**Background**

Spraying contractors and farm co-operatives treat small, wet or steep fields that a tractor cannot enter. Today they walk them with knapsack sprayers. They buy through farm machinery dealers and want a battery-electric crop spraying drone that travels in a pickup and can be repaired during the season. The maker expects to build 300 a year. It has its own machining and assembly, with regular suppliers for castings, composites, sheet metal, plastics, rubber, electronics and surface treatment.

**Goals**

- Carry 16 litres (16 kg) of spray.
- Hover for 10 minutes on one charge with a full tank, drawing about 5.2 kW.
- Weigh 20 kg with battery and empty tank, so that two people can lift it.
- Deliver 3 to 4.5 L/min, adjustable in flight, over a swath of about 4 m.
- Follow the ground over the crop, warn of obstacles ahead and show the pilot the view forward.
- Go from stowed to ready to fly without tools.

**Constraints**

- Ready to fly, it is at most 2.2 m wide and long, to start from a farm track.
- Stowed, it fits a space 1.1 m by 1.1 m and 0.6 m high.
- It takes the 12-cell pack that customers already own: 44.4 V, 22 Ah, 5.6 kg, 237 x 173 x 107 mm in its hard case. The pack is changed at every landing.
- It works outdoors in sun and rain, is wetted by its own chemicals and is rinsed with a hose every day.
- Making cost, with the pack, is at most 4,000 euros.

**Design reasoning**

## What has to be lifted

The brief allows 20 kg plus 16 kg of liquid. My parts add up to about 23 kg, so I size everything for 39 kg.

- Hover thrust per rotor, with four: 39 x 9.81 / 4 = 96 N.
- An 880 mm disc has 0.61 m². Its air moves at √(96 / (2 x 1.2 x 0.61)) = 8.1 m/s, so the ideal power is 0.78 kW. At 63 % propeller efficiency the shaft needs 1.23 kW, which at 2,700 rpm is 4.4 N m.
- The motor gives 4.5 N m lasting and 8 N m peak. Peak thrust is therefore 96 x 8 / 4.4 = 175 N, and this loads the arms.

## Four rotors, folded sideways

| Choice | Taken | Alternative | Why it loses |
|---|---|---|---|
| Rotors | four, 880 mm | six | With the same 180 mm between discs, six fit the 2.2 m limit only at 610 mm: 1.8 m² of disc against 2.4 m², and two more arms to buy |
| Fold | sideways | downward | The arm axis is 302 mm above the ground; the outer arm is over 350 mm long |
| Fold lock | threaded sleeve | toggle clip | A clip pulls on one side; lift and landing bend the joint opposite ways |
| Plates and arm tubes | aluminium | carbon laminate | Carbon saves about 0.8 kg of their 1.95 kg, but costs more; the costing must show whether it fits |

The motors stand on a 1,500 mm diagonal, 1,059 mm apart across the aircraft, which leaves 179 mm between discs. The front arms fold back through 120° and the rear arms forward through 152°. The stowed motors then lie side by side, 187 mm between axes.

## Liquid in the middle, battery behind

The tank lies on the frame and is also its lid. Its sump hangs through the frame, so the last liquid collects at the outlet. The battery slides in from the rear, its centre 110 mm behind the middle. The liquid's centre is about 40 mm ahead. With a full tank their moments nearly cancel: 5.6 x 110 = 616 against 16 x 40 = 640 kg mm. Pumps, flow meter, obstacle radar and camera hang under the nose.

The frame is two 2 mm plates, 42 mm apart, with the arm clamps and side beams between them.

## The arm, from frame to motor

**Root.** A moulded stub is held by two M5 bolts in bonded 10 mm crush tubes. The tubes also stand 1.5 mm deep in both clamps, so the bending does not rest on friction. At peak thrust the more heavily loaded tube carries 175 x 543 / 31 = 3.1 kN, which presses on the stub's flanks with 35 MPa.

**Fold.** The moment here is 175 N x 0.299 m = 52 N m. A sleeve with an M48 x 3 thread draws the two faces together and backs off in seven turns. Disc springs press the hinge with 1,800 N. This gives about 3 N m of friction, or 9 N at the motor, which holds a folded arm on level ground. The outer arm weighs about 2 kg, so hard braking or a jolt in the pickup can swing it. A strap for the stowed arms has to be added.

**Tube.** A 40 x 1.5 mm tube carries the controller, motor mount and drop tube. At the controller's inner 20 mm hole it sees about 29 MPa before any notch effect.

**Motor.** Two 12 x 24 x 6 mm bearings stand 27.5 mm apart, centre to centre. The lower one takes the thrust. Its static rating is over 1 kN, against 175 N.

**Propeller.** The blades pivot on 8 mm shoulder bolts held at both ends, and friction washers hold them folded.

## Spray under the rotors

Each arm carries a drop tube with two nozzles below its motor, where the downwash carries the spray down. The tips end 30 mm above the ground when parked. Eight 110-015 tips pass 2.7 L/min at 1 bar and 5.1 L/min at 3.5 bar. Two diaphragm pumps of 5 L/min open flow share this.

## Materials and processes at 300 aircraft a year

| Pieces | Material | Process and what it asks |
|---|---|---|
| Tank | HDPE | rotational moulding: cheap mould, even 3 mm wall, necks welded on |
| Frame plates, controller shelf, crossbar, hub plate | 6061-T6 | laser, flat |
| Battery tray, brackets, controller straps | 5052-H32 | laser and bend |
| Clamps, side beams, leg sockets and blocks, propeller hub | 6061-T6 | milled |
| Hinge socket, plug, lock sleeve, collar, motor base and bell | 6061-T6 | turned, then milled |
| Spacers, posts, crush tubes | 6061-T6 | turned |
| Hinge link | 7075-T6 | milled |
| Hinge bushes | phosphor bronze | turned |
| Motor shaft, thrust sleeve | stainless 303 | turned |
| Arm stubs | PPS-GF40 | injection moulded with draft, then drilled |
| Nose and tail rims | PA6-GF30 | injection moulded with draft |
| Arm and drop tubes; skids | 6061-T6 | sawn; bent at one radius |
| Motor mount | 6063-T6 | extruded profile, sawn and drilled |
| Drop holder, lead bush | PA6, acetal | turned |
| Seals; skid sleeves | foam; EPDM | die cut; moulded |
| Power board | FR4 | etched, soldered, coated |

I use PPS for the stubs because nylon softens as it takes up water. The same stub, hinge and outer arm pieces serve all four corners, so each tool or set-up makes at least 1,200 a year.

Motor cores, controllers, pumps, radars, camera, flight controller, blades, nozzles and tank fittings are bought. All screws and nuts are stainless.

## Power, leads and hoses across the fold

A full hover takes 4 x 1.23 kW / 0.84 = 5.9 kW, or 132 A. The main plug bears 180 A lasting. Each arm draws 33 A through a connector rated 45 A.

Two supply leads, a signal lead and an 8 mm hose cross each fold in one 14 mm sheath. The plug side grips the sheath, and folding draws slack out of bows between the plates. The arm leads have no fuse, since a blown fuse would drop the aircraft. The controllers limit the motors' current instead, and the pack's protection must open on a short circuit in the leads.

## Building and repairing it

1. Bond the stubs to their hinge sockets, clamp them and screw them to the lower plate with the beams and posts.
2. Hang the tray and camera, fit the electronics, lay the looms and close the upper plate.
3. Bolt on the skids, hang the pumps, then lower the tank in and fix it with four screws from below.
4. Pin on the finished outer arms, plug in and strap down the controllers, and fit the propellers.

A controller or an outer arm comes off with the frame shut.

## Check against the brief

- **16 litres:** to be tested. The sump holds 4.2 litres and the body, 59 cm x 230 cm² less 0.6 litres of hollows, 13: about 17 to the brim.
- **20 kg empty:** missed, about 23 kg. Carbon would win back only part of this. Will the buyer take 11.5 kg for each of two people, and more for larger motors and propellers, longer arms and stronger skids?
- **5.2 kW and 10 minutes of full hover:** missed, 5.9 kW. With 90 % of 977 Wh used, that is about 9 minutes. A sortie that sprays lasts longer as the tank empties. Full hover at 39 kg takes longer arms and propellers of 880 x 5.9 / 5.2 = 1,000 mm, and 1.5 x 1,000 / 39 = 38 mm more for each kilogram that the changes add. With 180 mm between discs, 1,000 mm already fills 2.18 m, so the discs must move closer; that gap, the stowed size and the folded motors' room beside the tank must be checked.
- **Customer's pack:** its size is met: 173 mm wide, it slides between foam strips in a tray 176 mm wide inside, and a sprung pin holds it. The buyer must still say whether it has a QS10-S plug, bears 132 A lasting and opens on a short circuit.
- **Open size:** met as drawn, 1.94 m each way.
- **Stowed size:** met as drawn, about 0.95 x 0.81 x 0.49 m.
- **3 to 4.5 L/min:** to be tested. The tips pass this between 1.2 and 2.7 bar, but the pumps' delivery at that pressure is not yet known.
- **4 m swath, ground following, obstacle warning:** to be tested.
- **Forward view:** not shown yet. The nose camera and video radio are drawn; the pilot's screen has to be chosen and the picture tested in flight.
- **No tools:** met as drawn. Sleeves, blades, latch and plug work by hand, and the sleeve catch and arm strap must do so too.
- **Chemicals and rinsing:** to be tested. The frame sheds water from above and drains below.
- **Sun:** open. The tank and the other plastic pieces that stand in the sun need UV-stabilised grades, which are not specified yet.
- **4,000 euros:** not costed; made and bought pieces, pack and assembly must be added up before release. Aluminium, the rotationally moulded tank and the repeated arm parts serve it.

Weak spots:

- Four rotors cannot lose one. So the flight controller must keep the aircraft inside a fence set for each field, well clear of people, and start the motors only with the fence loaded and a satellite fix. Neither is programmed yet.
- Hover torque leaves only 2 % below the motor's lasting rating. A motor that overheats drops the aircraft, so larger ones are needed, with their reserve, and the loads on the longer arms, worked out for the new propellers.
- The arms should ring near 20 Hz. The rotors pass this at every start, so the first aircraft needs a vibration test.
- A hand-tight sleeve (7.5 N m) clamps with only about 1 kN at a friction coefficient of 0.15. Under lift the sleeve itself carries most of the bending, and wear there needs watching. A spring catch must stop it from turning back, and a load test must set its wear limit. The catch's place, its release by hand and its teeth have to be worked out: held by its 14 grips, the sleeve could still back off by up to 3 / 14 = 0.21 mm, which frees the faces.
- With a full tank the skids probably take a set in a touchdown above about 0.8 m/s. They need a thicker or larger tube than 18 x 1.5 mm, to be worked out before release and then drop tested.
- The tank hides part of the sky from the satellite receiver on the rear left stub. The fence relies on its fix, which must be tested on every heading.

The model that follows has neither the longer arms, larger propellers, larger motors and stronger skids nor the sleeve catch and arm strap yet. These, the UV-stabilised grades, the costing, the sleeve's load test, the skids' drop test, the fence's program and satellite fix, and the buyer's answers on weight and pack hold up its release.

design.py (build123d, millimetres) builds the pieces and their assembly, and ends with product, the parts list, where each made piece names the folder of its shop programs. Its other words: bodies: what moves as one, the first standing still; joins: how the copies of a body hold; joints: a tree, each at 0 in the pose drawn; stops: copies that meet at the end of a range; couples: gears, screws, belts and cables; cables: drawn only; order: each copy with the way it comes from, and how far; show: about six seconds of the product at work; yearly: how many are made in a year; spec: the ratings, loads, sizes and flows of such a product; drives: what moves each axis; tools: tool points with their payload; balances: it walks, flies, swims or balances. Part 1 of 4:

FILE: design.py
"""Four-rotor crop spraying drone, 16 litres. The nose points to +x."""
import functools
import math

from build123d import *


# ---------------------------------------------------------------- layout
AXIS_Z = 302  # the arms' axes above the floor
ROOT, ARM_ANGLE = (199, 161), 48  # where an arm leaves the frame, and its heading
FOLD_AT, ROTOR_AT = 197, 496  # along the arm from there
CORNERS = ((1, 1), (-1, 1), (-1, -1), (1, -1))  # front left, rear left, rear right, front right
ROTOR_ANGLES = (114, 70, 119, 58)
FOLD_ANGLE, FRONT_STOWED = 152, 120
PLATE, FRAME_GAP = 2, 42
DECK = AXIS_Z - FRAME_GAP / 2  # top of the lower plate
BELLY, ROOF = DECK - PLATE, DECK + FRAME_GAP + PLATE
PITCH = {3: 0.5, 4: 0.7, 5: 0.8, 6: 1.0}
CLEAR = {3: 3.4, 4: 4.5, 5: 5.5, 6: 6.6}
CLINCH_HOLE = {3: 4.2, 4: 5.4}
UP, DOWN = (0, 0, 1), (0, 0, -1)
BASE = (Align.CENTER, Align.CENTER, Align.MIN)
ALONG_X = Rot(0, 90, 0)  # lays a turned piece along +x


def sin(degrees):
    return math.sin(math.radians(degrees))


def cos(degrees):
    return math.cos(math.radians(degrees))


def tan(degrees):
    return math.tan(math.radians(degrees))


def on_arm(along, across):
    """A point given on the front left arm (across: toward its folding side), in the frame's plan."""
    return (ROOT[0] + along * cos(ARM_ANGLE) - across * sin(ARM_ANGLE), ROOT[1] + along * sin(ARM_ANGLE) + across * cos(ARM_ANGLE))


def in_arm(x, y):
    x, y = x - ROOT[0], y - ROOT[1]
    return (x * cos(ARM_ANGLE) + y * sin(ARM_ANGLE), y * cos(ARM_ANGLE) - x * sin(ARM_ANGLE))


def both_sides(points):
    return [(x, side * y) for side in (1, -1) for x, y in points]


def facing(at, way):
    """A place whose z points the given way."""
    return Plane(at, z_dir=way).location


def outline(corners):
    """A face from corners (x, y) or (x, y, radius)."""
    with BuildSketch() as sketch:
        with BuildLine():
            Polyline(*[c[:2] for c in corners], close=True)
        make_face()
        for x, y, radius in (c for c in corners if len(c) > 2):
            fillet(sketch.vertices().sort_by_distance((x, y, 0))[0], radius)
    face = sketch.sketch.face()
    return face if face.normal_at().Z > 0 else -face


def turned(outside, inside=()):
    """A body of revolution about z. Both profiles are (diameter, z), from the bottom up."""
    inside = inside or [(0, outside[0][1]), (0, outside[-1][1])]
    points = [(d / 2, z) for d, z in [*outside, *inside[::-1]]]
    with BuildPart() as body:
        with BuildSketch(Plane.XZ):
            with BuildLine():
                Polyline(*[p for p, q in zip(points, points[1:] + points[:1]) if p != q], close=True)
            make_face()
        revolve(axis=Axis.Z)
    return body.part


def drill_point(d):
    return d / 2 / tan(59)


def core_depth(size, depth):
    return round(depth + 3 * PITCH[size], 1)


def hole(at, way, d, depth, point=False):
    """Cuts a plain hole into the piece being built, from a point on its face."""
    add(facing(at, way) * turned([(d, 0), (d, depth), *([(0, depth + drill_point(d))] if point else [])]), mode=Mode.SUBTRACT)


def tapped(at, way, size, depth):
    """Cuts a blind tapped hole: the thread, and the core hole beyond it."""
    core, deep = size - PITCH[size], core_depth(size, depth)
    add(facing(at, way) * turned([(size, 0), (size, depth), (core, depth), (core, deep), (0, deep + drill_point(core))]), mode=Mode.SUBTRACT)


def rod(a, b, d, mode=Mode.ADD):
    """Adds a cylinder from a to b."""
    add(facing(a, Vector(b) - Vector(a)) * Solid.make_cylinder(d / 2, (Vector(b) - Vector(a)).length), mode=mode)


def block(x, y, z, radius=0, about=Axis.Z, mode=Mode.ADD):
    """Adds a box between limits, its edges along one axis rounded."""
    box = Solid.make_box(x[1] - x[0], y[1] - y[0], z[1] - z[0], Plane((x[0], y[0], z[0])))
    add(box.fillet(radius, box.edges().filter_by(about)) if radius else box, mode=mode)


# ---------------------------------------------------------------- tank
TANK_FLOOR, TANK_WALL, EDGE_R = 328.5, 3, 5
# Half sections at x: floor corner, waist crease, shoulder, deck, cabin edge, foot of the ridge, ridge corner, each (y, z)
TANK_ROWS = [
    (-274, (24, 343), (30, 355), (30, 380), (24, 388), (18, 390), (12, 391), (6, 391)),
    (-272, (40, 334), (48, 354), (47, 388), (38, 397), (28, 399), (18, 400), (9, 400)),
    (-265, (56, 328), (66, 355), (62, 393), (50, 403), (38, 406), (25, 407), (12, 407)),
    (-245, (84, 324), (99, 360), (84, 392), (68, 405), (52, 410), (34, 412), (16, 412)),
    (-205, (112, 324), (130, 366), (110, 392), (88, 403), (66, 415), (42, 419), (20, 420)),
    (-140, (126, 324), (139, 364), (119, 392), (93, 403), (72, 422), (44, 431), (20, 435)),
    (-75, (134, 324), (145, 346), (126, 393), (96, 406), (76, 426), (42, 439), (20, 448)),
    (0, (140, 324), (152, 358), (130, 396), (98, 408), (78, 430), (38, 446), (21, 463)),
    (60, (147, 324), (160, 376), (136, 399), (99, 410), (79, 434), (36, 454), (22, 477)),
    (115, (159, 324), (173, 385), (142, 402), (99, 412), (78, 438), (37, 457), (22, 486)),
    (150, (168, 324), (181, 374), (146, 401), (99, 412), (76, 437), (38, 457), (22, 487)),
    (178, (172, 324), (186, 368), (148, 398), (99, 411), (73, 433), (39, 454), (22, 479)),
    (215, (158, 324), (175, 378), (143, 394), (95, 406), (66, 423), (38, 442), (20, 462)),
    (255, (132, 324), (148, 375), (120, 388), (82, 399), (55, 411), (33, 423), (17, 435)),
    (290, (102, 324), (112, 360), (94, 379), (64, 389), (43, 396), (26, 402), (13, 408)),
    (310, (68, 325), (78, 352), (66, 371), (46, 379), (31, 383), (19, 386), (9, 388)),
    (320, (36, 332), (42, 351), (37, 365), (27, 370), (19, 372), (12, 373), (6, 374)),
    (324, (13, 343), (17, 353), (16, 361), (12, 364), (9, 365), (6, 365), (3, 365))]
TANK_CREASES = (14, 9, 12, 0, 10, 0, 0)  # how far each corner's blend reaches; 0 blends the whole side
TAIL_LEAN, TAIL_LEAN_FROM = 0.3, -180
FLANK_HOLLOW, FLANK_HOLLOW_X = 9, (-278, -255, -20, 120)  # between waist and shoulder: its depth, and where it begins, is full from and to, and ends
HANDLE_AT, HANDLE_SIZE, HANDLE_TILT = (91, 0, 450), (65, 15), 9
HANDLE_FLARE = ((-90, 16), (-60, 7), (-30, 2), (0, 0), (30, 2), (60, 7), (90, 16))
NECK_TOP, NECK_TILT, NECK_D, NECK_PITCH, NECK_THREAD, MOUTH_D = (-164, 0, 463), 12, 96, 4, 15, 76
EYE_AT, EYE_TURN, EYE_R = (262, 174, 356), 37, 46
SUMP_X, SUMP_LENGTH, SUMP_WIDTH, SUMP_R, SUMP_BOTTOM, SUMP_FILLET = 94, 154, 180, 26, 163, 3
OUTLET_D, OUTLET_BOTTOM, OUTLET_BORE, OUTLET_THREAD = 36, 142, 22, 7
NECK_LAND, WELL_BOTTOM, WELD_FLANGE = -17, 151, 2
FLUTES, FLUTE_R, FLUTE_OUT, FLUTE_Z = (-31, 31), 29, 24, (202, 262)
BEAD_X, BEAD_FROM, BEAD_R, BEAD_DEPTH = -8, 45, 24, 3  # the floor drains to the sump between its two beads
SEAM_W, SEAM_H = 1.6, 0.5
TANK_SCREWS, INSERT_D = both_sides([(70, 128), (-70, 110)]), 11
NECK = Location(NECK_TOP, (0, -NECK_TILT, 0))


def blend(points, steps):
    """Points on the uniform cubic B-spline of a control polygon."""
    out = []
    for i in range(len(points) - 3):
        for k in range(steps + (i == len(points) - 4)):
            t = k / steps
            weights = ((1 - t) ** 3, 3 * t ** 3 - 6 * t * t + 4, -3 * t ** 3 + 3 * t * t + 3 * t + 1, t ** 3)
            out.append(sum((p * (w / 6) for p, w in zip(points[i:i + 4], weights)), Vector()))
    return out


def tank_half_section(x, *corners):
    keys = [Vector(x, 0, corners[0][1]), *(Vector(x, y, z) for y, z in corners), Vector(x, 0, corners[-1][1] + 0.5)]
    polygon = [keys[0], (keys[0] + keys[1]) / 2]
    for before, key, after, reach in zip(keys, keys[1:], keys[2:], TANK_CREASES):
        beside = [key + (p - key) * min(reach / (p - key).length, 0.33) for p in (before, after)]
        polygon += [beside[0], key, beside[1]] if reach else [key]
    polygon.append(keys[-1])
    start, full_from, full_to, end = FLANK_HOLLOW_X
    hollow = FLANK_HOLLOW * max(min((x - start) / (full_from - start), 1, (end - x) / (end - full_to)), 0)
    polygon.insert(8, (polygon[7] + polygon[8]) / 2 - Vector(0, hollow, 0))
    across = lambda p: Vector(p.X, -p.Y, p.Z)
    lean = TAIL_LEAN * max((x - TAIL_LEAN_FROM) / (TANK_ROWS[0][0] - TAIL_LEAN_FROM), 0)
    return [p - Vector(lean * (p.Z - TANK_FLOOR), 0, 0) for p in blend([across(polygon[1]), *polygon, across(polygon[-2])], 2)]


def even_rows(rows, count):
    """Rows at even steps, on curves that pass through the given ones and never overshoot them."""
    flat = [(r[0], *(v for p in r[1:] for v in p)) for r in rows]
    steps = [math.hypot(b[0] - a[0], max(abs(v - u) for u, v in zip(a[1:], b[1:]))) for a, b in zip(flat, flat[1:])]
    rates = [[(v - u) / h for u, v in zip(a, b)] for a, b, h in zip(flat, flat[1:], steps)]
    slopes = [rates[0], *([2 * p * q / (p + q) if p * q > 0 else 0 for p, q in zip(a, b)] for a, b in zip(rates, rates[1:])), rates[-1]]
    out = []
    for i in range(count):
        s, k = i * sum(steps) / (count - 1), 0
        while k < len(steps) - 1 and s > steps[k]:
            s, k = s - steps[k], k + 1
        t, h = s / steps[k], steps[k]
        r = [(1 + 2 * t) * (1 - t) ** 2 * a + t * (1 - t) ** 2 * h * p + t * t * (3 - 2 * t) * b + t * t * (t - 1) * h * q
             for a, b, p, q in zip(flat[k], flat[k + 1], slopes[k], slopes[k + 1])]
        out.append((r[0], *zip(r[1::2], r[2::2])))
    return out


def tank_net():
    return [tank_half_section(*row) for row in even_rows(TANK_ROWS, 44)]


def tank_seam():
    """The ridge that the mould's parting leaves along the middle."""
    net = tank_net()
    lines = []
    for points in ([half[-1] for half in net], [half[0] for half in net[::-1]]):
        ways = [(points[min(n + 1, len(points) - 1)] - points[max(n - 1, 0)]).normalized() for n in range(len(points))]
        lines.append([p + Vector(-w.Z, 0, w.X) * SEAM_H for p, w in zip(points, ways)])
    edges = [Edge.make_spline(line) for line in lines] + [Edge.make_line(a[-1], b[0]) for a, b in (lines, lines[::-1])]
    return Solid.extrude(Pos(0, -SEAM_W / 2, 0) * Face(Wire(edges)), (0, SEAM_W, 0))


def tank_canopy(wall):
    """The car-shaped body, or with a wall the room in it."""
    net, wires = tank_net(), []
    for i, half in enumerate(net):
        before, after, points = net[max(i - 1, 0)], net[min(i + 1, len(net) - 1)], []
        for j, p in enumerate(half):
            round_it = half[j + 1] - half[j - 1] if 0 < j < len(half) - 1 else Vector(0, -1 if j else 1, 0)
            inward = (after[j] - before[j]).cross(round_it).normalized()
            if i in (0, len(net) - 1):
                inward = Vector(1, 0, TAIL_LEAN).normalized() if i == 0 else Vector(-1, 0, 0)
            points.append(p + inward * wall)
        loop = points + [Vector(p.X, -p.Y, p.Z) for p in points[-2:0:-1]]
        wires.append(Wire([Edge.make_spline(loop, periodic=True, parameters=list(range(len(loop) + 1)))]))
    return Solid.make_loft(wires)


def hand_hole(wall):
    """Ovals that flare toward both sides."""
    ovals = []
    for y, flare in HANDLE_FLARE:
        a, b = (size + flare for size in HANDLE_SIZE)
        place = Location((HANDLE_AT[0], y, HANDLE_AT[2] + 0.8 * flare), (0, -HANDLE_TILT, 0))
        points = [(place * Pos(Vector(a * cos(t), 0, b * sin(t)) + Vector(b * cos(t), 0, a * sin(t)).normalized() * wall)).position for t in range(270, 630, 15)]
        ovals.append(Wire([Edge.make_spline(points, periodic=True, parameters=list(range(len(points) + 1)))]))
    return Solid.make_loft(ovals)


@functools.cache
def tank_body(wall):
    """The tank as the mould shuts round it, or with a wall the room in it."""
    with BuildPart() as sump:
        with BuildSketch(Plane.XY.offset(SUMP_BOTTOM + wall)):
            with Locations((SUMP_X, 0)):
                RectangleRounded(SUMP_LENGTH - 2 * wall, SUMP_WIDTH - 2 * wall, SUMP_R - wall)
        extrude(amount=TANK_FLOOR + 10 - SUMP_BOTTOM)
        fillet(sump.edges().group_by(Axis.Z)[0], 9 - wall)
        add(Pos(SUMP_X, 0, wall) * turned([(46 - wall / 3, WELL_BOTTOM), (128, SUMP_BOTTOM + 0.5), (128, SUMP_BOTTOM + 2)]))  # the well
        for x, y in both_sides([(SUMP_X + x, SUMP_WIDTH / 2 + FLUTE_OUT) for x in FLUTES]):  # flutes stiffen the sides
            with BuildSketch(Plane.XZ.offset(-y).shift_origin((x, y, sum(FLUTE_Z) / 2))):
                SlotCenterToCenter(FLUTE_Z[1] - FLUTE_Z[0], 2 * (FLUTE_R + wall), rotation=90)
                split(bisect_by=Plane.YZ)
            revolve(axis=Axis((x, y, 0), UP), mode=Mode.SUBTRACT)
    with BuildPart() as neck:  # the boss under the filler neck
        add(Pos(0, 0, -wall) * turned([(150 - wall, -64), (150 - wall, -58), (124 - wall, -42), (113 - 1.7 * wall, -32), (110 - 1.9 * wall, NECK_LAND)]))
        fillet(neck.faces().sort_by(Axis.Z)[-1].edges(), 6 - wall)
    scoops = [Location((EYE_AT[0], side * EYE_AT[1], EYE_AT[2]), (0, 0, -side * EYE_TURN)) * Pos(-110, 0, 0) * ALONG_X * Solid.make_cylinder(EYE_R + wall, 220) for side in (1, -1)]
    with BuildPart() as bead:
        Sphere(BEAD_R + wall)
        Cylinder(BEAD_R + wall, 200, align=BASE)
    beads = [facing((BEAD_X, side * BEAD_FROM, TANK_FLOOR + BEAD_DEPTH - BEAD_R), (0, side, 0)) * bead.part for side in (1, -1)]
    with BuildPart() as tank:
        add(tank_canopy(wall))
        add([hand_hole(wall), *scoops], mode=Mode.SUBTRACT)
        fillet([e for e in tank.edges() if e.is_closed and abs(e.center().Y) > 15], EDGE_R - wall)
        if not wall:
            add(tank_seam() - hand_hole(TANK_WALL))
        split(bisect_by=Plane.XY.offset(TANK_FLOOR + wall))
        add(beads, mode=Mode.SUBTRACT)
        add([NECK * neck.part, sump.part])
        floor = tank.faces().filter_by(Plane.XY).filter_by(lambda f: abs(f.center().Z - TANK_FLOOR - wall) < 0.01 and f.inner_wires())[0]
        fillet(floor.inner_wires()[0].edges(), SUMP_FILLET + wall)
    return tank.part


def make_tank():
    with BuildPart() as tank:
        add(tank_body(0))
        add(tank_body(TANK_WALL), mode=Mode.SUBTRACT)
        with Locations(NECK * Pos(0, 0, NECK_LAND)):
            Cylinder(MOUTH_D / 2, 12, mode=Mode.SUBTRACT)
        with Locations((SUMP_X, 0, WELL_BOTTOM)):
            Cylinder(OUTLET_BORE / 2, 12, mode=Mode.SUBTRACT)
        with Locations(*[(x, y, TANK_FLOOR) for x, y in TANK_SCREWS]):
            Cylinder(INSERT_D / 2, 10, mode=Mode.SUBTRACT)
    return tank.part


def make_filler_neck():
    flange = NECK_LAND + WELD_FLANGE
    return turned([(NECK_D + 3, NECK_LAND), (NECK_D + 3, flange), (NECK_D, flange), (NECK_D, 0)], [(88, NECK_LAND), (88, -3), (MOUTH_D, -3), (MOUTH_D, 0)])


def make_outlet_neck():
    top = WELL_BOTTOM - OUTLET_BOTTOM
    return turned([(OUTLET_D, 0), (OUTLET_D, top - WELD_FLANGE), (43, top - WELD_FLANGE), (43, top)], [(OUTLET_BORE, 0), (OUTLET_BORE, top)])


def make_filler_cap():
    with BuildPart() as cap:
        add(turned([(104, -14), (104, 2.6), (100, 4.6)], [(NECK_D, -14), (NECK_D, 1.6), (2, 1.6), (2, 4.6)]))  # with its vent
        with PolarLocations(52, 12):
            with Locations((0, 0, -5.2)):
                Box(6, 14, 17.6)
        fillet(cap.edges().filter_by(Axis.Z).filter_by(lambda e: math.hypot(e.center().X, e.center().Y) > 55), 2)
        add(turned([(14, 4.6), (12, 6.6)], [(2, 4.6), (2, 6.6)]))
    return cap.part


def make_cap_gasket():  # 2 thick, squeezed to 1.6 on the neck
    return turned([(95, -0.4), (95, 1.6)], [(82, -0.4), (82, 1.6)])


def make_strainer():
    with BuildPart() as basket:
        add(turned([(58, -52), (75, 0), (81, 0), (81, 1.2)], [(0, -52), (0, -50.8), (56, -50.8), (72.6, 1.2)]))
        with Locations((0, 0, -52)):
            with PolarLocations(18, 8):
                Cylinder(5, 6, mode=Mode.SUBTRACT)
    return basket.part


def make_outlet_cap():
    with BuildPart() as cap:
        add(turned([(34, -9), (42, -5), (42, OUTLET_THREAD - 1)], [(0, -9), (0, -7.5), (16, -7.5), (16, 0), (OUTLET_D, 0), (OUTLET_D, OUTLET_THREAD - 1)]))
        add(turned([(20, 0), (20, 6), (16, 30)], [(16, 0), (13, 28.5), (0, 28.5), (0, 30)]))  # filter
        rod((12, 0, -4.5), (34, 0, -4.5), 8.6)
        rod((0, 0, -4.5), (34, 0, -4.5), 5.6, Mode.SUBTRACT)
        for z in (6, 14, 22):
            rod((0, -12, z), (0, 12, z), 6, Mode.SUBTRACT)
    return cap.part


def make_tank_insert():
    gap = TANK_FLOOR - ROOF
    return turned([(18, 0), (18, gap), (INSERT_D, gap), (INSERT_D, 14)], [(5, 0), (5, 12), (0, 12), (0, 14)])


# ---------------------------------------------------------------- arm roots
STUB_W, STUB_R, STUB_WALL, STUB_DRAFT = 54, 8, 3, 1
STUB_START, STUB_TAPER_FROM, STUB_TAPER_TO, STUB_END = -56, 8, 127, 159
TUBE_D, TUBE_WALL, SPIGOT_D, SPIGOT_BORE, SPIGOT_FILLET = 40, 1.5, 36.7, 30.5, 1.2
CROSS_BOLTS, CRUSH_D, CRUSH_BORE, CRUSH_HOLE, BOLT_SEAT = (-47, -16), 10, 6, 10.1, (10, 5)
CRUSH_SEAT, STUB_FLANK = 1.5, 4.3  # the tubes stand in both clamps as hollow dowels, and take the arm's bending from the stub's thicker flanks
CRUSH_L = STUB_W + 2 * CRUSH_SEAT - 0.1  # the bolts squeeze the stub before they seat on its bonded tubes
SOCKET_SCREWS, SOCKET_SCREW_HOLE, RADIAL_ANGLE = (136, 148), 3.1, 25  # tapped in the socket, they pin the bonded spigot through its wall
RADIALS = [(i * sin(RADIAL_ANGLE), j * cos(RADIAL_ANGLE)) for i, j in CORNERS]  # the ways of the screws round a fitting: upward, sideways
CHEEK, CHEEK_SCREWS, CHEEK_WINDOW = 8, (-47, -2), (-31.5, 14, 28)
SIDE_X, SIDE_Y, BEAM = 108, 157, 8
CORNER_NOSE = (-3, 36)
CORNER_OUTLINE = [(STUB_START, STUB_W / 2, 2), (CORNER_NOSE[0], STUB_W / 2), (*CORNER_NOSE, 1), in_arm(SIDE_X, SIDE_Y), (*in_arm(SIDE_X, SIDE_Y - 10), 2)]
CORNER_SCREWS = [(-10, 33), (-62, 57)]
CORNER_POCKET, POCKET_DEPTH = [(-54, 30, 3.5), (-18, 30, 3.5), (-18, 39.5, 3.5), (-52, 55.5, 3.5), (-61, 46, 3.5)], 16.5
SCREW_DEPTH = 9.5
BEAM_SCREW_X, BEAM_RAIL, BEAM_FLOOR, LATTICE_X, LATTICE_BAR = 101, 3, 1.5, 94, 4
SPACER_D = 8
CRUSH_PROFILE = ([(CRUSH_D - 0.6, 0), (CRUSH_D, 0.3), (CRUSH_D, CRUSH_L - 0.3), (CRUSH_D - 0.6, CRUSH_L)], [(CRUSH_BORE, 0), (CRUSH_BORE, CRUSH_L)])
SPIGOT_PROFILE = [(SPIGOT_D, STUB_TAPER_TO), (SPIGOT_D, STUB_END - 0.8), (SPIGOT_D - 1.6, STUB_END)]


def stub_section(x, width, height, radius, draft=0):
    """A rounded box section whose top and bottom fall from the mould's parting."""
    y, z, drop = width / 2, height / 2, width / 2 * tan(draft)
    ridge = lambda side: [(0, side * z)] if draft else []
    return Plane.YZ.offset(x) * outline([(y, drop - z, radius), (y, z - drop, radius), *ridge(1), (-y, z - drop, radius), (-y, drop - z, radius), *ridge(-1)])


def stub_skin():
    root = (STUB_W, FRAME_GAP, STUB_R, STUB_DRAFT)
    with BuildPart() as skin:
        loft([stub_section(STUB_START, *root), stub_section(STUB_TAPER_FROM, *root), stub_section(STUB_TAPER_TO, TUBE_D, TUBE_D, 19.2, STUB_DRAFT)], ruled=True)
        add(ALONG_X * turned(SPIGOT_PROFILE))
        fillet(skin.edges().filter_by(lambda e: e.is_closed and abs(e.center().X - STUB_TAPER_TO) < 0.01), SPIGOT_FILLET)
    return skin.part


def stub_core():
    """Its wall thickens toward the spigot."""
    wall, flank = 2 * STUB_WALL, 2 * STUB_FLANK
    with BuildPart() as core:
        loft([stub_section(STUB_START, STUB_W - flank + 0.6, FRAME_GAP - wall + 0.4, 5), stub_section(STUB_TAPER_FROM, STUB_W - flank - 0.7, FRAME_GAP - wall - 0.9, 5),
              stub_section(STUB_TAPER_TO - 12, 35, 33, 15), stub_section(STUB_TAPER_TO, 30, 30, 14.7), stub_section(STUB_END, 29.3, 29.3, 14.4)], ruled=True)
    return core.part


def radial_holes(d, outside, places, along_x=False):
    """Cuts the holes for a fitting's screws through the wall of the piece being built."""
    for along in places:
        for up, side in RADIALS:
            centre, way = (Vector(along, 0, 0), Vector(0, side, up)) if along_x else (Vector(0, 0, along), Vector(up, side, 0))
            hole(centre + way * outside / 2, -way, d, outside / 4)


def make_arm_stub():
    with BuildPart() as stub:
        add(stub_skin())
        add(stub_core(), mode=Mode.SUBTRACT)
        for x in CROSS_BOLTS:
            hole((x, -STUB_W / 2, 0), (0, 1, 0), CRUSH_HOLE, STUB_W)
        radial_holes(SOCKET_SCREW_HOLE, SPIGOT_D, SOCKET_SCREWS, along_x=True)
    return stub.part


def make_crush_tube():
    return turned(*CRUSH_PROFILE)


def cheek_outline():
    return outline([(x, z, 1) for x, z in ((STUB_START, -FRAME_GAP / 2), (STUB_TAPER_FROM, -FRAME_GAP / 2), (STUB_TAPER_FROM, FRAME_GAP / 2), (STUB_START, FRAME_GAP / 2))])


def cheek_window():
    x, w, h = CHEEK_WINDOW
    return outline([(x + i * w / 2, j * h / 2, 5) for i, j in CORNERS])


def make_cheek_clamp():
    """Lies flat: x along the arm, y up."""
    with BuildPart() as cheek:
        extrude(cheek_outline(), CHEEK)
        extrude(cheek_window(), CHEEK, mode=Mode.SUBTRACT)
        for x in CROSS_BOLTS:
            hole((x, 0, 0), UP, CLEAR[5], CHEEK)
            hole((x, 0, 0), UP, CRUSH_HOLE, CRUSH_SEAT)
            hole((x, 0, CHEEK), DOWN, *BOLT_SEAT)
        for x, y in both_sides([(x, FRAME_GAP / 2) for x in CHEEK_SCREWS]):
            tapped((x, y, CHEEK / 2), (0, -y, 0), 4, SCREW_DEPTH)
    return cheek.part


def make_corner_clamp():
    with BuildPart() as clamp:
        extrude(outline(CORNER_OUTLINE), FRAME_GAP / 2, both=True)
        for side in (1, -1):
            extrude(Pos(0, 0, side * FRAME_GAP / 2) * outline(CORNER_POCKET), -side * POCKET_DEPTH, mode=Mode.SUBTRACT)
            for x, y in CORNER_SCREWS:
                tapped((x, y, side * FRAME_GAP / 2), (0, 0, -side), 4, SCREW_DEPTH)
        for x in CROSS_BOLTS:
            tapped((x, STUB_W / 2, 0), (0, 1, 0), 5, SCREW_DEPTH)
            hole((x, STUB_W / 2, 0), (0, 1, 0), CRUSH_HOLE, CRUSH_SEAT)
    return clamp.part


def beam_outline():
    return outline([(i * (SIDE_X - 0.3), j * FRAME_GAP / 2) for i, j in CORNERS])


def lattice_pockets():
    """Four triangles between the bars of the X."""
    top = FRAME_GAP / 2 - BEAM_RAIL
    slope = top / LATTICE_X
    lift = LATTICE_BAR / 2 * math.hypot(1, slope)
    return [outline([(*p, 2.7) for p in corners]) for s in (1, -1) for corners in (
        [(0, s * lift), ((top - lift) / slope, s * top), (-(top - lift) / slope, s * top)],
        [(s * lift / slope, 0), (s * LATTICE_X, lift - top), (s * LATTICE_X, top - lift)])]


def make_side_beam():
    """Lies flat, its lattice up."""
    with BuildPart() as beam:
        extrude(beam_outline(), BEAM)
        for pocket in lattice_pockets():
            extrude(Pos(0, 0, BEAM_FLOOR) * pocket, BEAM, mode=Mode.SUBTRACT)
        for i, j in CORNERS:
            tapped((i * BEAM_SCREW_X, j * FRAME_GAP / 2, BEAM / 2), (0, -j, 0), 4, SCREW_DEPTH)
    return beam.part


def post_profile(length):
    return [(SPACER_D - 0.8, 0), (SPACER_D, 0.4), (SPACER_D, length - 0.4), (SPACER_D - 0.8, length)]


def post(length):
    with BuildPart() as piece:
        add(turned(post_profile(length)))
        tapped((0, 0, 0), UP, 4, SCREW_DEPTH)
        tapped((0, 0, length), DOWN, 4, SCREW_DEPTH)
    return piece.part


def make_rim_post():
    return post(FRAME_GAP)


TANK_SPACER_PROFILE = ([(9.2, 0), (10, 0.4), (10, FRAME_GAP - 0.4), (9.2, FRAME_GAP)], [(CLEAR[5], 0), (CLEAR[5], FRAME_GAP)])


def make_tank_spacer():
    return turned(*TANK_SPACER_PROFILE)


# ---------------------------------------------------------------- rims
NOSE, TAIL = (298, 97, 55), (268, 104, 45)  # how far the end reaches, the half width of its corner, the corner's radius
RIM_WALL, RIM_DRAFT, EYE_HEIGHT, EYE_OUT, EYE_IN, POST_INSET = 2.6, 0.6, 12, 13, 8.3, 8.4
RIM_H = FRAME_GAP - 0.4  # the posts set the plates apart
RIM_START = on_arm(STUB_TAPER_FROM, -STUB_W / 2 - CHEEK - 0.4)


def rim_slant(end, along, inset):
    """A point beside the slanted part of a rim, measured from the arm."""
    way = (Vector(end[:2]) - Vector(RIM_START)).normalized()
    return tuple(Vector(RIM_START) + way * along + Vector(way.Y, -way.X) * inset)[:2]


def rim_posts(end):
    return both_sides([rim_slant(end, 18 if end == NOSE else 33, POST_INSET), (end[0] - POST_INSET, 45)])


def rim_band(end, lean=0):
    """The rim's plan, thinner by lean on every side."""
    x, _, radius = end
    half = []
    for inset in (lean, RIM_WALL - lean):
        start, next_to = rim_slant(end, 0.5 + lean, inset), rim_slant(end, 10, inset)
        corner = (x - inset, start[1] + (x - inset - start[0]) * (next_to[1] - start[1]) / (next_to[0] - start[0]), radius - inset)
        half += [start, corner] if half else [corner, start]
    return outline(half + [(p[0], -p[1], *p[2:]) for p in half[::-1]])


def rim(end):
    edge = rim_band(end, RIM_H / 2 * tan(RIM_DRAFT))
    top, lean = EYE_HEIGHT / 2, EYE_HEIGHT * tan(1)
    with BuildPart() as piece:
        loft([Pos(0, 0, -RIM_H / 2) * edge, rim_band(end), Pos(0, 0, RIM_H / 2) * edge], ruled=True)
        with Locations(*rim_posts(end)):  # eyes that slip over the posts
            add(turned([(EYE_OUT - lean, -top), (EYE_OUT, 0), (EYE_OUT - lean, top)], [(EYE_IN + lean, -top), (EYE_IN, 0), (EYE_IN + lean, top)]))
    return piece.part


def make_nose_rim():
    return rim(NOSE)


def make_tail_rim():
    return rim(TAIL)


# ---------------------------------------------------------------- landing gear
SKID_D, SKID_WALL, SKID_R, SKID_Y, SKID_Z, SPLAY = 18, 1.5, 60, 266, 14, 32
LEG_TOP_Z = 258
LEG_TOP = (LEG_TOP_Z - SKID_Z) / cos(SPLAY)  # in the loop's plane
FRONT_SLOPE, REAR_SLOPE, TOE_SLOPE = 46, 49, 75
HEEL_X, TOE_X, KNEE_H = -332, 317, 143  # the ends of the straight runner; height of the front knee
SKID_DRAIN_D, SKID_DRAIN_AT = 3, (0, -SKID_D / 2, 0)  # under the runner, for the wash water that gets in at the sockets' slits
SKID_SLEEVE_X, SKID_SLEEVE = 225, [(22, -20), (25, -18), (25, -12), (28, -10), (28, 10), (25, 12), (25, 18), (22, 20)]
LEG_SOCKET_W, LEG_DEPTH, LEG_SLIT, LEG_EAR, LEG_PINCH = 25, 24, 1.5, 20, (16, -14.5)
LEG_SAW, LEG_SAW_AT = 63, (LEG_DEPTH / 2, -LEG_EAR - 7.5)  # the slit runs on through the bore's floor, so that the jaws close on the tube
LEG_BORE, LEG_LEAD_IN, LEG_PINCH_SIZE = SKID_D + 0.1, 0.5, 5  # for drawn tube; the pinch screw is greased and takes 4.5 N m
LEG_THREAD, LEG_SCREW_PITCH, LEG_BLOCK_W = 10.5, 20, 12
LEG_SOCKETS = {end: (slope, (x, x + LEG_SCREW_PITCH)) for end, slope, x in (("front", FRONT_SLOPE, -28), ("rear", REAR_SLOPE, -2))}  # slope, and the two screws from the tube's end


def skid_corners():
    heel = HEEL_X - SKID_R / tan(REAR_SLOPE / 2)
    toe = TOE_X + SKID_R * tan(TOE_SLOPE / 2)
    knee = toe + KNEE_H / tan(TOE_SLOPE)
    return [(heel + LEG_TOP / tan(REAR_SLOPE), LEG_TOP), (heel, 0), (toe, 0), (knee, KNEE_H), (knee - (LEG_TOP - KNEE_H) / tan(FRONT_SLOPE), LEG_TOP)]


def make_skid():
    """Lies flat in the plane of its bends."""
    with BuildPart() as skid:
        with BuildLine() as path:
            FilletPolyline(*skid_corners(), radius=SKID_R)
        with BuildSketch(Plane(path.line @ 0, z_dir=path.line % 0)):
            Circle(SKID_D / 2)
            Circle(SKID_D / 2 - SKID_WALL, mode=Mode.SUBTRACT)
        sweep()
        hole(SKID_DRAIN_AT, (0, 1, 0), SKID_DRAIN_D, 2 * SKID_WALL)
    return skid.part


def make_skid_sleeve():
    return turned(SKID_SLEEVE, [(SKID_D - 0.4, SKID_SLEEVE[0][1]), (SKID_D - 0.4, SKID_SLEEVE[-1][1])])


def leg_dip(end):
    return math.degrees(math.asin(sin(LEG_SOCKETS[end][0]) * cos(SPLAY)))


def on_leg(end, along, up):
    """A point of a socket's side view, from the tube's end."""
    dip = leg_dip(end)
    return (along * cos(dip) + up * sin(dip), LEG_TOP_Z - BELLY - along * sin(dip) + up * cos(dip))


def leg_socket_outline(end):
    first, last = LEG_SOCKETS[end][1]
    boss = [(*on_leg(end, LEG_DEPTH, LEG_SOCKET_W / 2), 1), (*on_leg(end, LEG_DEPTH, -LEG_EAR), 3), (*on_leg(end, 8, -LEG_EAR), 4)]
    if end == "front":
        return outline([(first - 7, 0, 1), (7, 0, 1), (*on_leg(end, 6, LEG_SOCKET_W / 2), 7), *boss, (-19, -16, 7), (first - 7, -16, 4)])
    return outline([(first - 12, 0, 1), (last + 7, 0, 1), *boss, (first - 12, -26, 4)])


def leg_socket(end):
    """Lies on its side: x outward along the leg, y up."""
    dip, half = leg_dip(end), LEG_SOCKET_W / 2
    with BuildPart() as socket:
        extrude(leg_socket_outline(end), half, both=True)
        mouth = facing((*on_leg(end, LEG_DEPTH, 0), 0), (-cos(dip), sin(dip), 0))
        add(mouth * turned([(LEG_BORE + 2 * LEG_LEAD_IN, 0), (LEG_BORE, LEG_LEAD_IN), (LEG_BORE, LEG_DEPTH)]), mode=Mode.SUBTRACT)
        with BuildSketch():  # the slit, as the saw leaves it
            with Locations(on_leg(end, *LEG_SAW_AT)):
                Circle(LEG_SAW / 2)
        extrude(amount=LEG_SLIT / 2, both=True, mode=Mode.SUBTRACT)
        hole((*on_leg(end, *LEG_PINCH), half), DOWN, CLEAR[LEG_PINCH_SIZE], half)
        hole((*on_leg(end, *LEG_PINCH), 0), DOWN, LEG_PINCH_SIZE, half)
        for x in LEG_SOCKETS[end][1]:
            tapped((x, 0, 0), (0, -1, 0), 5, LEG_THREAD)
    return socket.part


def make_front_leg_socket():
    return leg_socket("front")


def make_rear_leg_socket():
    return leg_socket("rear")


def leg_block_outline():
    return outline([(i * (LEG_SCREW_PITCH + LEG_BLOCK_W) / 2, j * LEG_BLOCK_W / 2, 5.5) for i, j in CORNERS])


def make_leg_block():
    """Stands between the plates over a socket, and hands the leg's bending to both."""
    with BuildPart() as piece:
        extrude(leg_block_outline(), FRAME_GAP)
        for side in (1, -1):
            hole((side * LEG_SCREW_PITCH / 2, 0, 0), UP, CLEAR[5], FRAME_GAP)
    return piece.part


def leg_place(end, side):
    slope, way = LEG_SOCKETS[end][0], 1 if end == "front" else -1
    top = (skid_corners()[-1 if way > 0 else 0][0], side * (SKID_Y - LEG_TOP * sin(SPLAY)), BELLY)
    return Plane(top, x_dir=(way * cos(slope), side * sin(slope) * sin(SPLAY), 0)).location * Rot(90, 0, 0)


LEGS = [(end, leg_place(end, side)) for side in (1, -1) for end in LEG_SOCKETS]
LEG_SCREWS = [tuple((place * Pos(x, 0, 0)).position)[:2] for end, place in LEGS for x in LEG_SOCKETS[end][1]]

# ---------------------------------------------------------------- sheet pieces under the frame
SHEET, BEND_R, BEND_K = 2, 2, 0.38
FOLD_OUT = SHEET + BEND_R  # from a bend's outer corner to where its radius starts
BEND_LENGTH = math.pi / 2 * (BEND_R + BEND_K * SHEET)
TRAY_Y, TRAY_Z, TRAY_REAR, TRAY_FRONT = 90, 160, -242, 14  # outside sizes
TRAY_TOE, TRAY_POST, TRAY_HANGER, TRAY_RAIL, TRAY_FLANGE = -214, -10, (-213, -188), (208, 236), 22
TRAY_LIP, LIP_HALF = 16, 60
TRAY_RODS, CROSSBAR_W = both_sides([(-120, 98)]), 18
TRAY_SCREWS = both_sides([(x, TRAY_Y - 14) for x in (sum(TRAY_HANGER) / 2, (TRAY_POST + TRAY_FRONT - 6) / 2)])
TRAY_WINDOWS = [(x, y, 68, 44) for x, y in both_sides([(-171, 46)])] + [(-52, y, 76, 26) for y in (56, -56)]
RAIL_HOLES = [(x, z) for x in (sum(TRAY_HANGER) / 2, (TRAY_POST + TRAY_FRONT - 6) / 2) for z in (TRAY_RAIL[0] + 5, TRAY_RAIL[1] - 5)]
TERRAIN_AT, TERRAIN_SCREWS = (-35, 0), both_sides([(-35, 35)])
# Foam squeezes the pack from all sides: against the latch's pin, between the rails, and down onto the floor
FOAM_W, SQUEEZE = 10, 0.7
CUSHION_AT, CUSHION, BATTERY_LIFT = both_sides([(-108, 75)]), (220, FOAM_W, 4), 3
ROOF_PAD_AT, ROOF_PAD = both_sides([(-90, 50)]), (100, FOAM_W, 10)
SIDE_PAD_X, SIDE_PAD, LIP_PAD = -90, (100, FOAM_W, 2), (100, FOAM_W, 5)
BATTERY_L, BATTERY_Y, BATTERY_H = 237, 86.5, 107
BATTERY_FRONT = TRAY_FRONT - SHEET - SQUEEZE * LIP_PAD[2]
BATTERY_X = (BATTERY_FRONT - BATTERY_L, BATTERY_FRONT)
LATCH_PIN, LATCH_HOLE, LATCH_TOP, LATCH_STROKE, LATCH_BARREL = 8, 8.5, 13.5, 10, (12, 18)
LATCH_AT = (BATTERY_X[0] - LATCH_PIN / 2, 0)
LATCH_SCREWS = both_sides([(LATCH_AT[0], 13)])
PUMP_PLATE_X, PUMP_Y, PUMP_X, PORT_Z = 216, 78, 236, 184
PUMP_SCREWS = both_sides([(z, PUMP_Y + y) for z in (182, 212) for y in (-26, 26)])  # (z, y)
PUMP_HANGER, PUMP_FLANGE, PUMP_BAR = (56, 114), 20, 220
HANGER_SCREWS = both_sides([(PUMP_PLATE_X - 13, y) for y in (PUMP_HANGER[0] + 9, PUMP_HANGER[1] - 9)])
METER_SCREWS, RADAR_FOOT_SCREWS = both_sides([(160, 20)]), both_sides([(205, 11)])  # (z, y)
RADAR_X, RADAR_TOP, RADAR_FOOT, RADAR_LEG, RADAR_HALF = 272, 222, 198, 166, 28
RADAR_SCREWS = both_sides([(178, 11)])  # (z, y)
CAMERA_X, CAMERA_Z, CAMERA_HALF, CAMERA_FLANGE = 266, 252, 25, 22
CAMERA_SCREWS, CAMERA_HANGERS = both_sides([(CAMERA_Z, 15)]), both_sides([(CAMERA_X - 15, 15)])


def folded(corners):
    """The section of a sheet with square bends, from the corners of one face; the metal lies to the left of that line."""
    points = [Vector(p) for p in corners]
    ways = [(b - a).normalized() for a, b in zip(points, points[1:])]
    lefts = [Vector(-w.Y, w.X) * SHEET for w in ways]
    near, far = [tuple(points[0])[:2]], [tuple(points[0] + lefts[0])[:2]]
    for k, p in enumerate(points[1:-1]):
        turns_left = ways[k].cross(ways[k + 1]).Z > 0
        near.append((p.X, p.Y, FOLD_OUT if turns_left else BEND_R))
        far.append((*tuple(p + lefts[k] + lefts[k + 1])[:2], BEND_R if turns_left else FOLD_OUT))
    return outline([*near, tuple(points[-1])[:2], tuple(points[-1] + lefts[-1])[:2], *far[::-1]])


def tray_side():
    """One side in (x, z), from the floor's underside to the frame."""
    front = TRAY_FRONT - 6
    return [(TRAY_REAR, TRAY_Z), (TRAY_REAR, 176, 3), (TRAY_HANGER[0], 200, 3), (TRAY_HANGER[0], BELLY), (TRAY_HANGER[1], BELLY), (TRAY_HANGER[1], 256, 3), (-174, TRAY_RAIL[1], 3),
            (TRAY_POST, TRAY_RAIL[1], 3), (TRAY_POST, BELLY), (front, BELLY), (front, TRAY_Z), (TRAY_POST, TRAY_Z), (TRAY_POST, TRAY_RAIL[0], 3), (-174, TRAY_RAIL[0], 3), (TRAY_TOE, 174, 3), (TRAY_TOE, TRAY_Z)]


def tray_floor_edge():
    """The floor's edge between toe and post, clear of the bends."""
    return [(x, TRAY_Y - FOLD_OUT - 2, 1) for x in (TRAY_TOE, TRAY_POST)]


def tray_front_edge():
    return [(TRAY_FRONT - 6, TRAY_Y - FOLD_OUT), (TRAY_FRONT - 6, LIP_HALF, 1), (TRAY_FRONT - FOLD_OUT, LIP_HALF)]


def make_battery_tray():
    flat = TRAY_Y - FOLD_OUT
    half = [(TRAY_REAR, flat), (TRAY_TOE, flat), *tray_floor_edge(), (TRAY_POST, flat), *tray_front_edge()]
    with BuildPart() as tray:
        wall = folded([(flat, TRAY_Z), (TRAY_Y, TRAY_Z), (TRAY_Y, BELLY), (TRAY_Y - TRAY_FLANGE, BELLY)])
        extrude(Plane.YZ.offset(TRAY_REAR) * wall, TRAY_FRONT - TRAY_REAR)
        extrude(Plane.XZ * outline(tray_side()), -TRAY_Y - 1, mode=Mode.INTERSECT)
        mirror(about=Plane.XZ)
        extrude(Pos(0, 0, TRAY_Z) * outline(half + [(p[0], -p[1], *p[2:]) for p in half[::-1]]), SHEET)
        lip = folded([(TRAY_FRONT - FOLD_OUT - 1, TRAY_Z), (TRAY_FRONT, TRAY_Z), (TRAY_FRONT, TRAY_Z + TRAY_LIP)])
        extrude(Plane.XZ * lip, LIP_HALF, both=True)
        for x, y, length, width in TRAY_WINDOWS:
            block((x - length / 2, x + length / 2), (y - width / 2, y + width / 2), (TRAY_Z, TRAY_Z + SHEET), 8, mode=Mode.SUBTRACT)
        for places, d, z in (([LATCH_AT], LATCH_HOLE, TRAY_Z), (TERRAIN_SCREWS + LATCH_SCREWS, CLINCH_HOLE[3], TRAY_Z), (TRAY_SCREWS, CLINCH_HOLE[4], BELLY - SHEET)):
            for x, y in places:
                hole((x, y, z), UP, d, SHEET)
        for x, z in RAIL_HOLES:
            hole((x, -TRAY_Y, z), (0, 1, 0), CLEAR[3], 2 * TRAY_Y)
    return tray.part


TRAY_ROD = BELLY - TRAY_Z


def make_tray_crossbar():
    """Hangs on the two rods and carries the middle of the floor."""
    with BuildPart() as bar:
        with BuildSketch():
            RectangleRounded(CROSSBAR_W, 2 * TRAY_RODS[0][1] + CROSSBAR_W, 5)
            with Locations(*[(0, y) for _, y in TRAY_RODS]):
                Circle(CLEAR[4] / 2, mode=Mode.SUBTRACT)
        extrude(amount=SHEET)
    return bar.part


def make_tray_rod():
    return post(TRAY_ROD)


def pump_plate_half():
    """The left half of the pump bracket's face, in (y, z) from the top middle round to the bottom."""
    return [(PUMP_HANGER[0], PUMP_BAR, 6), (PUMP_HANGER[0], BELLY), (PUMP_HANGER[1], BELLY), (PUMP_HANGER[1], 172, 4), (38, 143, 4)]


def pump_windows():
    return [outline([(side * y, z, 2) for y, z in ((37, 149), (92, 170), (37, 174))]) for side in (1, -1)]


def make_pump_bracket():
    half, back = pump_plate_half(), PUMP_PLATE_X - SHEET
    with BuildPart() as bracket:
        extrude(Plane.XZ * folded([(PUMP_PLATE_X, 140), (PUMP_PLATE_X, BELLY), (PUMP_PLATE_X - PUMP_FLANGE, BELLY)]), PUMP_HANGER[1] + 1, both=True)
        extrude(Plane.YZ * outline(half + [(-p[0], *p[1:]) for p in half[::-1]]), PUMP_PLATE_X + 1, mode=Mode.INTERSECT)
        for window in pump_windows():
            extrude(Plane.YZ.offset(back) * window, SHEET, mode=Mode.SUBTRACT)
        for places, d in ((PUMP_SCREWS, CLEAR[4]), (METER_SCREWS + RADAR_FOOT_SCREWS, CLEAR[3])):
            for z, y in places:
                hole((back, y, z), (1, 0, 0), d, SHEET)
        for x, y in HANGER_SCREWS:
            hole((x, y, BELLY), DOWN, CLEAR[4], SHEET)
    return bracket.part


def make_radar_bracket():
    with BuildPart() as bracket:
        extrude(Plane.XZ * folded([(RADAR_X, RADAR_LEG), (RADAR_X, RADAR_TOP), (PUMP_PLATE_X, RADAR_TOP), (PUMP_PLATE_X, RADAR_FOOT)]), RADAR_HALF, both=True)
        for z, y in RADAR_FOOT_SCREWS:
            hole((PUMP_PLATE_X, y, z), (1, 0, 0), CLINCH_HOLE[3], SHEET)
        for z, y in RADAR_SCREWS:
            hole((RADAR_X, y, z), (-1, 0, 0), CLEAR[3], SHEET)
    return bracket.part


def make_camera_bracket():
    with BuildPart() as bracket:
        extrude(Plane.XZ * folded([(CAMERA_X, CAMERA_Z - 8), (CAMERA_X, BELLY), (CAMERA_X - CAMERA_FLANGE, BELLY)]), CAMERA_HALF, both=True)
        for z, y in CAMERA_SCREWS:
            hole((CAMERA_X, y, z), (-1, 0, 0), CLEAR[3], SHEET)
        for x, y in CAMERA_HANGERS:
            hole((x, y, BELLY), DOWN, CLINCH_HOLE[3], SHEET)
    return bracket.part


# ---------------------------------------------------------------- frame plates and electronics
BOARD_AT, BOARD_SIZE, BOARD_R, BOARD, BOARD_Z = (-132, 0), (164, 104), 4, 2.4, BELLY + 8
BOARD_SCREWS = [(i * 52, j * 25) for i, j in CORNERS]
ARM_SOCKETS = [(10 + i * 30, j * 39) for i, j in CORNERS]
SOCKET_PITCH, SOCKET_MOUTH = 10.9, 37  # XT90PW; its plug ends so far from the pins
SOCKET_PINS = [(x + side * SOCKET_PITCH / 2, y) for x, y in ARM_SOCKETS for side in (1, -1)]
MAIN_LEADS, PUMP_PLUGS, CONTROL_PLUG = ((-68, -15), (-68, 15)), both_sides([(75, 38)]), (76, 0)  # on the board; the first main lead is plus
TERMINAL_PINS, TERMINAL_HOLE = [(2.54 * (i - 2.5), 2.54 * (j - 2.5)) for i in range(6) for j in range(6)], 1.5  # a press-fit M8 terminal for 320 A
PILLAR, SHELF_SIZE, SHELF = 13, (116, 60), 1.5
SHELF_Z = BOARD_Z + BOARD + PILLAR
LUG_ROOM = 28  # the shelf lies level with the battery leads' lugs (DIN 46235, 16 mm2, M8), and is cut back round each terminal
BAYS = {"rear": (-124, 186, 160), "front": (232, 68, 84)}  # openings in the upper plate: x, length, width
BAY_R, SEAL_W, SEAL_T = 20, 10, 5
SUMP_PLAY = 2
SEALS = {**BAYS, "sump": (SUMP_X, SUMP_LENGTH + 4 * SUMP_PLAY, SUMP_WIDTH + 4 * SUMP_PLAY)}
COMPASS_AT, RECEIVER_AT, RECEIVER = (222, 0), (-236, 46), (28, 44, 14)
AERIALS, AERIAL_HOLE = [(-241, 96), (276, 66)], 6.4  # they hang under tail and nose, outside the metal frame and the battery's way
GNSS_ALONG, GNSS_D, GNSS_LEAD_HOLE = 75, 36, (-98, 141)  # on the rear left stub, well away from the tank, whose water would hide the sky
LEAD_HOLE = (-241, -96)  # beside the battery's way
SPLITTER_AT, PUMP_LEAD_HOLES, NOSE_LEAD_HOLE, TERRAIN_LEAD_HOLE = (120, 108), both_sides([(226, 44)]), (186, 0), (-26, -100)
GROMMETS = [(LEAD_HOLE, 24), *((p, 10) for p in (*PUMP_LEAD_HOLES, NOSE_LEAD_HOLE, TERRAIN_LEAD_HOLE))]
HOSE_SLOT, MAIN_LEAD_D, MAIN_LEAD_PITCH = (28, 13), 8.5, 10
CLAMP_SCREWS = [(i * x, j * y) for i, j in CORNERS for x, y in [on_arm(*p) for p in [*((s, -(STUB_W + CHEEK) / 2) for s in CHEEK_SCREWS), *CORNER_SCREWS]]]
BEAM_SCREWS = [(i * BEAM_SCREW_X, j * (SIDE_Y - BEAM / 2)) for i, j in CORNERS]
RIM_POSTS = rim_posts(NOSE) + [(-x, y) for x, y in rim_posts(TAIL)]
PLATE_SCREWS = CLAMP_SCREWS + BEAM_SCREWS + RIM_POSTS


def plate_sketch(holes):
    flank = [(*on_arm(STUB_TAPER_FROM + 1, -STUB_W / 2 - CHEEK), 3), (*on_arm(*CORNER_NOSE), 2), (SIDE_X, SIDE_Y, 3)]
    half = [NOSE, *flank, *((-x, y, r) for x, y, r in [*flank[::-1], TAIL])]
    with BuildSketch() as plate:
        add(outline(half + [(x, -y, r) for x, y, r in half[::-1]]))
        with Locations((SUMP_X, 0)):
            RectangleRounded(SUMP_LENGTH + 2 * SUMP_PLAY, SUMP_WIDTH + 2 * SUMP_PLAY, SUMP_R + SUMP_PLAY, mode=Mode.SUBTRACT)
        for places, d in [(PLATE_SCREWS, CLEAR[4]), (TANK_SCREWS + LEG_SCREWS, CLEAR[5]), *holes]:
            with Locations(*places):
                Circle(d / 2, mode=Mode.SUBTRACT)
    return plate.sketch


def make_lower_plate():
    holes = [(TRAY_SCREWS + TRAY_RODS, CLEAR[4]), (HANGER_SCREWS, CLINCH_HOLE[4]), (CAMERA_HANGERS, CLEAR[3]), (AERIALS, AERIAL_HOLE),
             ([(BOARD_AT[0] + x, y) for x, y in BOARD_SCREWS], CLINCH_HOLE[3]), *(([at], d) for at, d in GROMMETS)]
    with BuildPart() as plate:
        with BuildSketch():
            add(plate_sketch(holes))
            with Locations(*both_sides([SPLITTER_AT])):
                SlotOverall(*HOSE_SLOT, mode=Mode.SUBTRACT)
        extrude(amount=PLATE)
    return plate.part


def make_upper_plate():
    with BuildPart() as plate:
        with BuildSketch():
            add(plate_sketch([([GNSS_LEAD_HOLE], GROMMETS[1][1])]))
            for x, length, width in BAYS.values():
                with Locations((x, 0)):
                    RectangleRounded(length, width, BAY_R, mode=Mode.SUBTRACT)
        extrude(amount=PLATE)
    return plate.part

def bay_seal(bay):
    """A foam frame round an opening; the tank's floor squeezes it by 30 % and is the lid. It sheds run-off; the frame is open below and drains."""
    x, length, width = SEALS[bay]
    with BuildPart() as seal:
        with BuildSketch():
            RectangleRounded(length + 2 * SEAL_W, width + 2 * SEAL_W, BAY_R + SEAL_W)
            RectangleRounded(length, width, BAY_R, mode=Mode.SUBTRACT)
        extrude(amount=SEAL_T)
    return seal.part


def make_rear_seal():
    return bay_seal("rear")


def make_front_seal():
    return bay_seal("front")


def make_sump_seal():
    return bay_seal("sump")


def drilled_card(size, thickness, *holes):
    with BuildPart() as card:
        with BuildSketch():
            RectangleRounded(*size, BOARD_R)
            for places, d in holes:
                with Locations(*places):
                    Circle(d / 2, mode=Mode.SUBTRACT)
        extrude(amount=thickness)
    return card.part


def make_power_board():
    return drilled_card(BOARD_SIZE, BOARD, (BOARD_SCREWS, 3.2), (SOCKET_PINS, 3.8), ([(x + u, y + v) for x, y in MAIN_LEADS for u, v in TERMINAL_PINS], TERMINAL_HOLE))


def make_controller_shelf():
    return drilled_card(SHELF_SIZE, SHELF, (BOARD_SCREWS, CLEAR[3]), (MAIN_LEADS, LUG_ROOM))


# ---------------------------------------------------------------- folding joint; z runs outward from the two faces that meet
# The sleeve is a union nut: it screws onto the socket's nose, and its shoulder draws the plug's flange against it
LOCK_D, LOCK_PITCH, LOCK_TURNS, LOCK_THREAD, RELIEF_D = 48, 3, 7, 14, 44
LOCK_TRAVEL = LOCK_PITCH * LOCK_TURNS
PIVOT, PIN_D, BUSH_D, LINK_T, LINK_PLAY = (-28, 28), 8, 10, 10, 0.2  # the pin: along the arm, and toward the folding side
LUG_FROM, LUG_TO, LUG_D, LUG_HALF, LUG_FILLET, BOSS_D, SLOT_END = -40, -19.5, 78, 14, 7.5, 45, -36
SOCKET_D, SOCKET_FROM, SOCKET_SEAT, SOCKET_BORE = 43, STUB_TAPER_TO - FOLD_AT, STUB_END - FOLD_AT + 0.5, 35
SOCKET_PROFILE = ([(SOCKET_D - 1, SOCKET_FROM), (SOCKET_D, SOCKET_FROM + 0.5), (SOCKET_D, LUG_FROM), (LUG_D, LUG_FROM), (LUG_D, LUG_TO), (RELIEF_D, LUG_TO), (RELIEF_D, -LOCK_THREAD),
                   (LOCK_D, -LOCK_THREAD), (LOCK_D, -1.8), (LOCK_D - 3.6, 0)],
                  [(39.4, SOCKET_FROM), (37, SOCKET_FROM + 1.2), (37, SOCKET_SEAT), (SOCKET_BORE, SOCKET_SEAT), (SOCKET_BORE, -3), (SOCKET_BORE + 2, 0)])
FLANGE_D, FLANGE_T, NECK_END, PLUG_END, PLUG_WALL = 44.5, 6, 42, 76, 9
PLUG_PROFILE = ([(FLANGE_D - 1, 0), (FLANGE_D, 0.5), (FLANGE_D, FLANGE_T), (TUBE_D, FLANGE_T), (TUBE_D, NECK_END - 1.5), (TUBE_D - 0.8, NECK_END),
                 (SPIGOT_D, NECK_END), (SPIGOT_D, PLUG_END - 0.8), (SPIGOT_D - 1.6, PLUG_END)],
                [(0, 0), (0, PLUG_WALL), (SPIGOT_BORE, PLUG_WALL), (SPIGOT_BORE, PLUG_END - 1), (SPIGOT_BORE + 1, PLUG_END)])
CABLE_HOLE, CABLE_HOLE_Y, CABLE_EDGE, LOOM_D = 19, -5.5, 1.5, 14  # the sheathed loom is wider than the link's slot
LINK_SEAT, LINK_SCREW_Y, LINK_Y, DOWEL_Y, DOWEL = 3, 10.5, (6, 20), 16.5, (3, 8)  # seat and dowel centre the plug on the socket
DOWEL_DEPTH = DOWEL[1] / 2 + 0.5
EYE_RADIUS, HEEL = 7.5, (6.3, 4.3)  # the heel's flat lies this far outside the pin when the arm is folded
LINK_SLOT, LINK_THREAD = LINK_T + 0.05, 11.5
SLEEVE_D, SLEEVE_FROM, SLEEVE_TO, SLEEVE_BORE, SLEEVE_RELIEF = 54, -17, 21, TUBE_D + 0.25, (LOCK_D + 0.4, 1)
RING_GROOVE, RING_CORD = (43.3, 9.5, 12), 2  # an O-ring drags on the plug and keeps the sleeve from walking back: diameter, from, to
SLEEVE_PROFILE = ([(SLEEVE_D - 1.6, SLEEVE_FROM), (SLEEVE_D, SLEEVE_FROM + 0.8), (SLEEVE_D, SLEEVE_TO - 8), (45, SLEEVE_TO)],
                  [(LOCK_D + 1.6, SLEEVE_FROM), (LOCK_D, -LOCK_THREAD), (LOCK_D, FLANGE_T), (SLEEVE_BORE + 0.8, FLANGE_T), (SLEEVE_BORE, FLANGE_T + 0.4), (SLEEVE_BORE, SLEEVE_TO)])
GRIPS, GRIP_D, GRIP_DEPTH = 14, 12, 0.9
COLLAR_L, COLLAR_D, COLLAR_SCREWS = 20, 43, (5, 15)
COLLAR_PROFILE = ([(COLLAR_D - 1, 0), (COLLAR_D, 0.5), (COLLAR_D, COLLAR_L - 0.5), (COLLAR_D - 1, COLLAR_L)], [(40.9, 0), (40.3, 0.3), (40.3, COLLAR_L - 0.3), (40.9, COLLAR_L)])
# Disc springs under the pin's head press a thrust sleeve, and with it the link, against the far cheek: 1800 N, and 3 N m of friction that keeps a folded arm where it is put
BUSH_FLANGE, BUSH_BORE, BUSH_L = (14, 1), PIN_D + 0.1, 4.8
CHEEK_AT = LINK_T / 2 + BUSH_FLANGE[1]
BUSH_PROFILE = ([(BUSH_D - 0.6, -BUSH_L), (BUSH_D + 0.04, 0.4 - BUSH_L), (BUSH_D + 0.04, 0), (BUSH_FLANGE[0], 0), BUSH_FLANGE], [(BUSH_BORE, -BUSH_L), (BUSH_BORE, BUSH_FLANGE[1])])
PIN_SHOULDER, PIN_THREAD, PIN_HEAD, DISC_STACK, THRUST_D = 25, 9.5, (13, 5.5), (16, 8.2, 3.8), 12
THRUST_L = PIN_SHOULDER - 2 * CHEEK_AT - DISC_STACK[2]
THRUST_PROFILE = ([(THRUST_D - 0.65, 0), (THRUST_D - 0.05, 0.3), (THRUST_D - 0.05, THRUST_L - 0.3), (THRUST_D - 0.65, THRUST_L)], [(PIN_D, 0), (PIN_D, THRUST_L)])
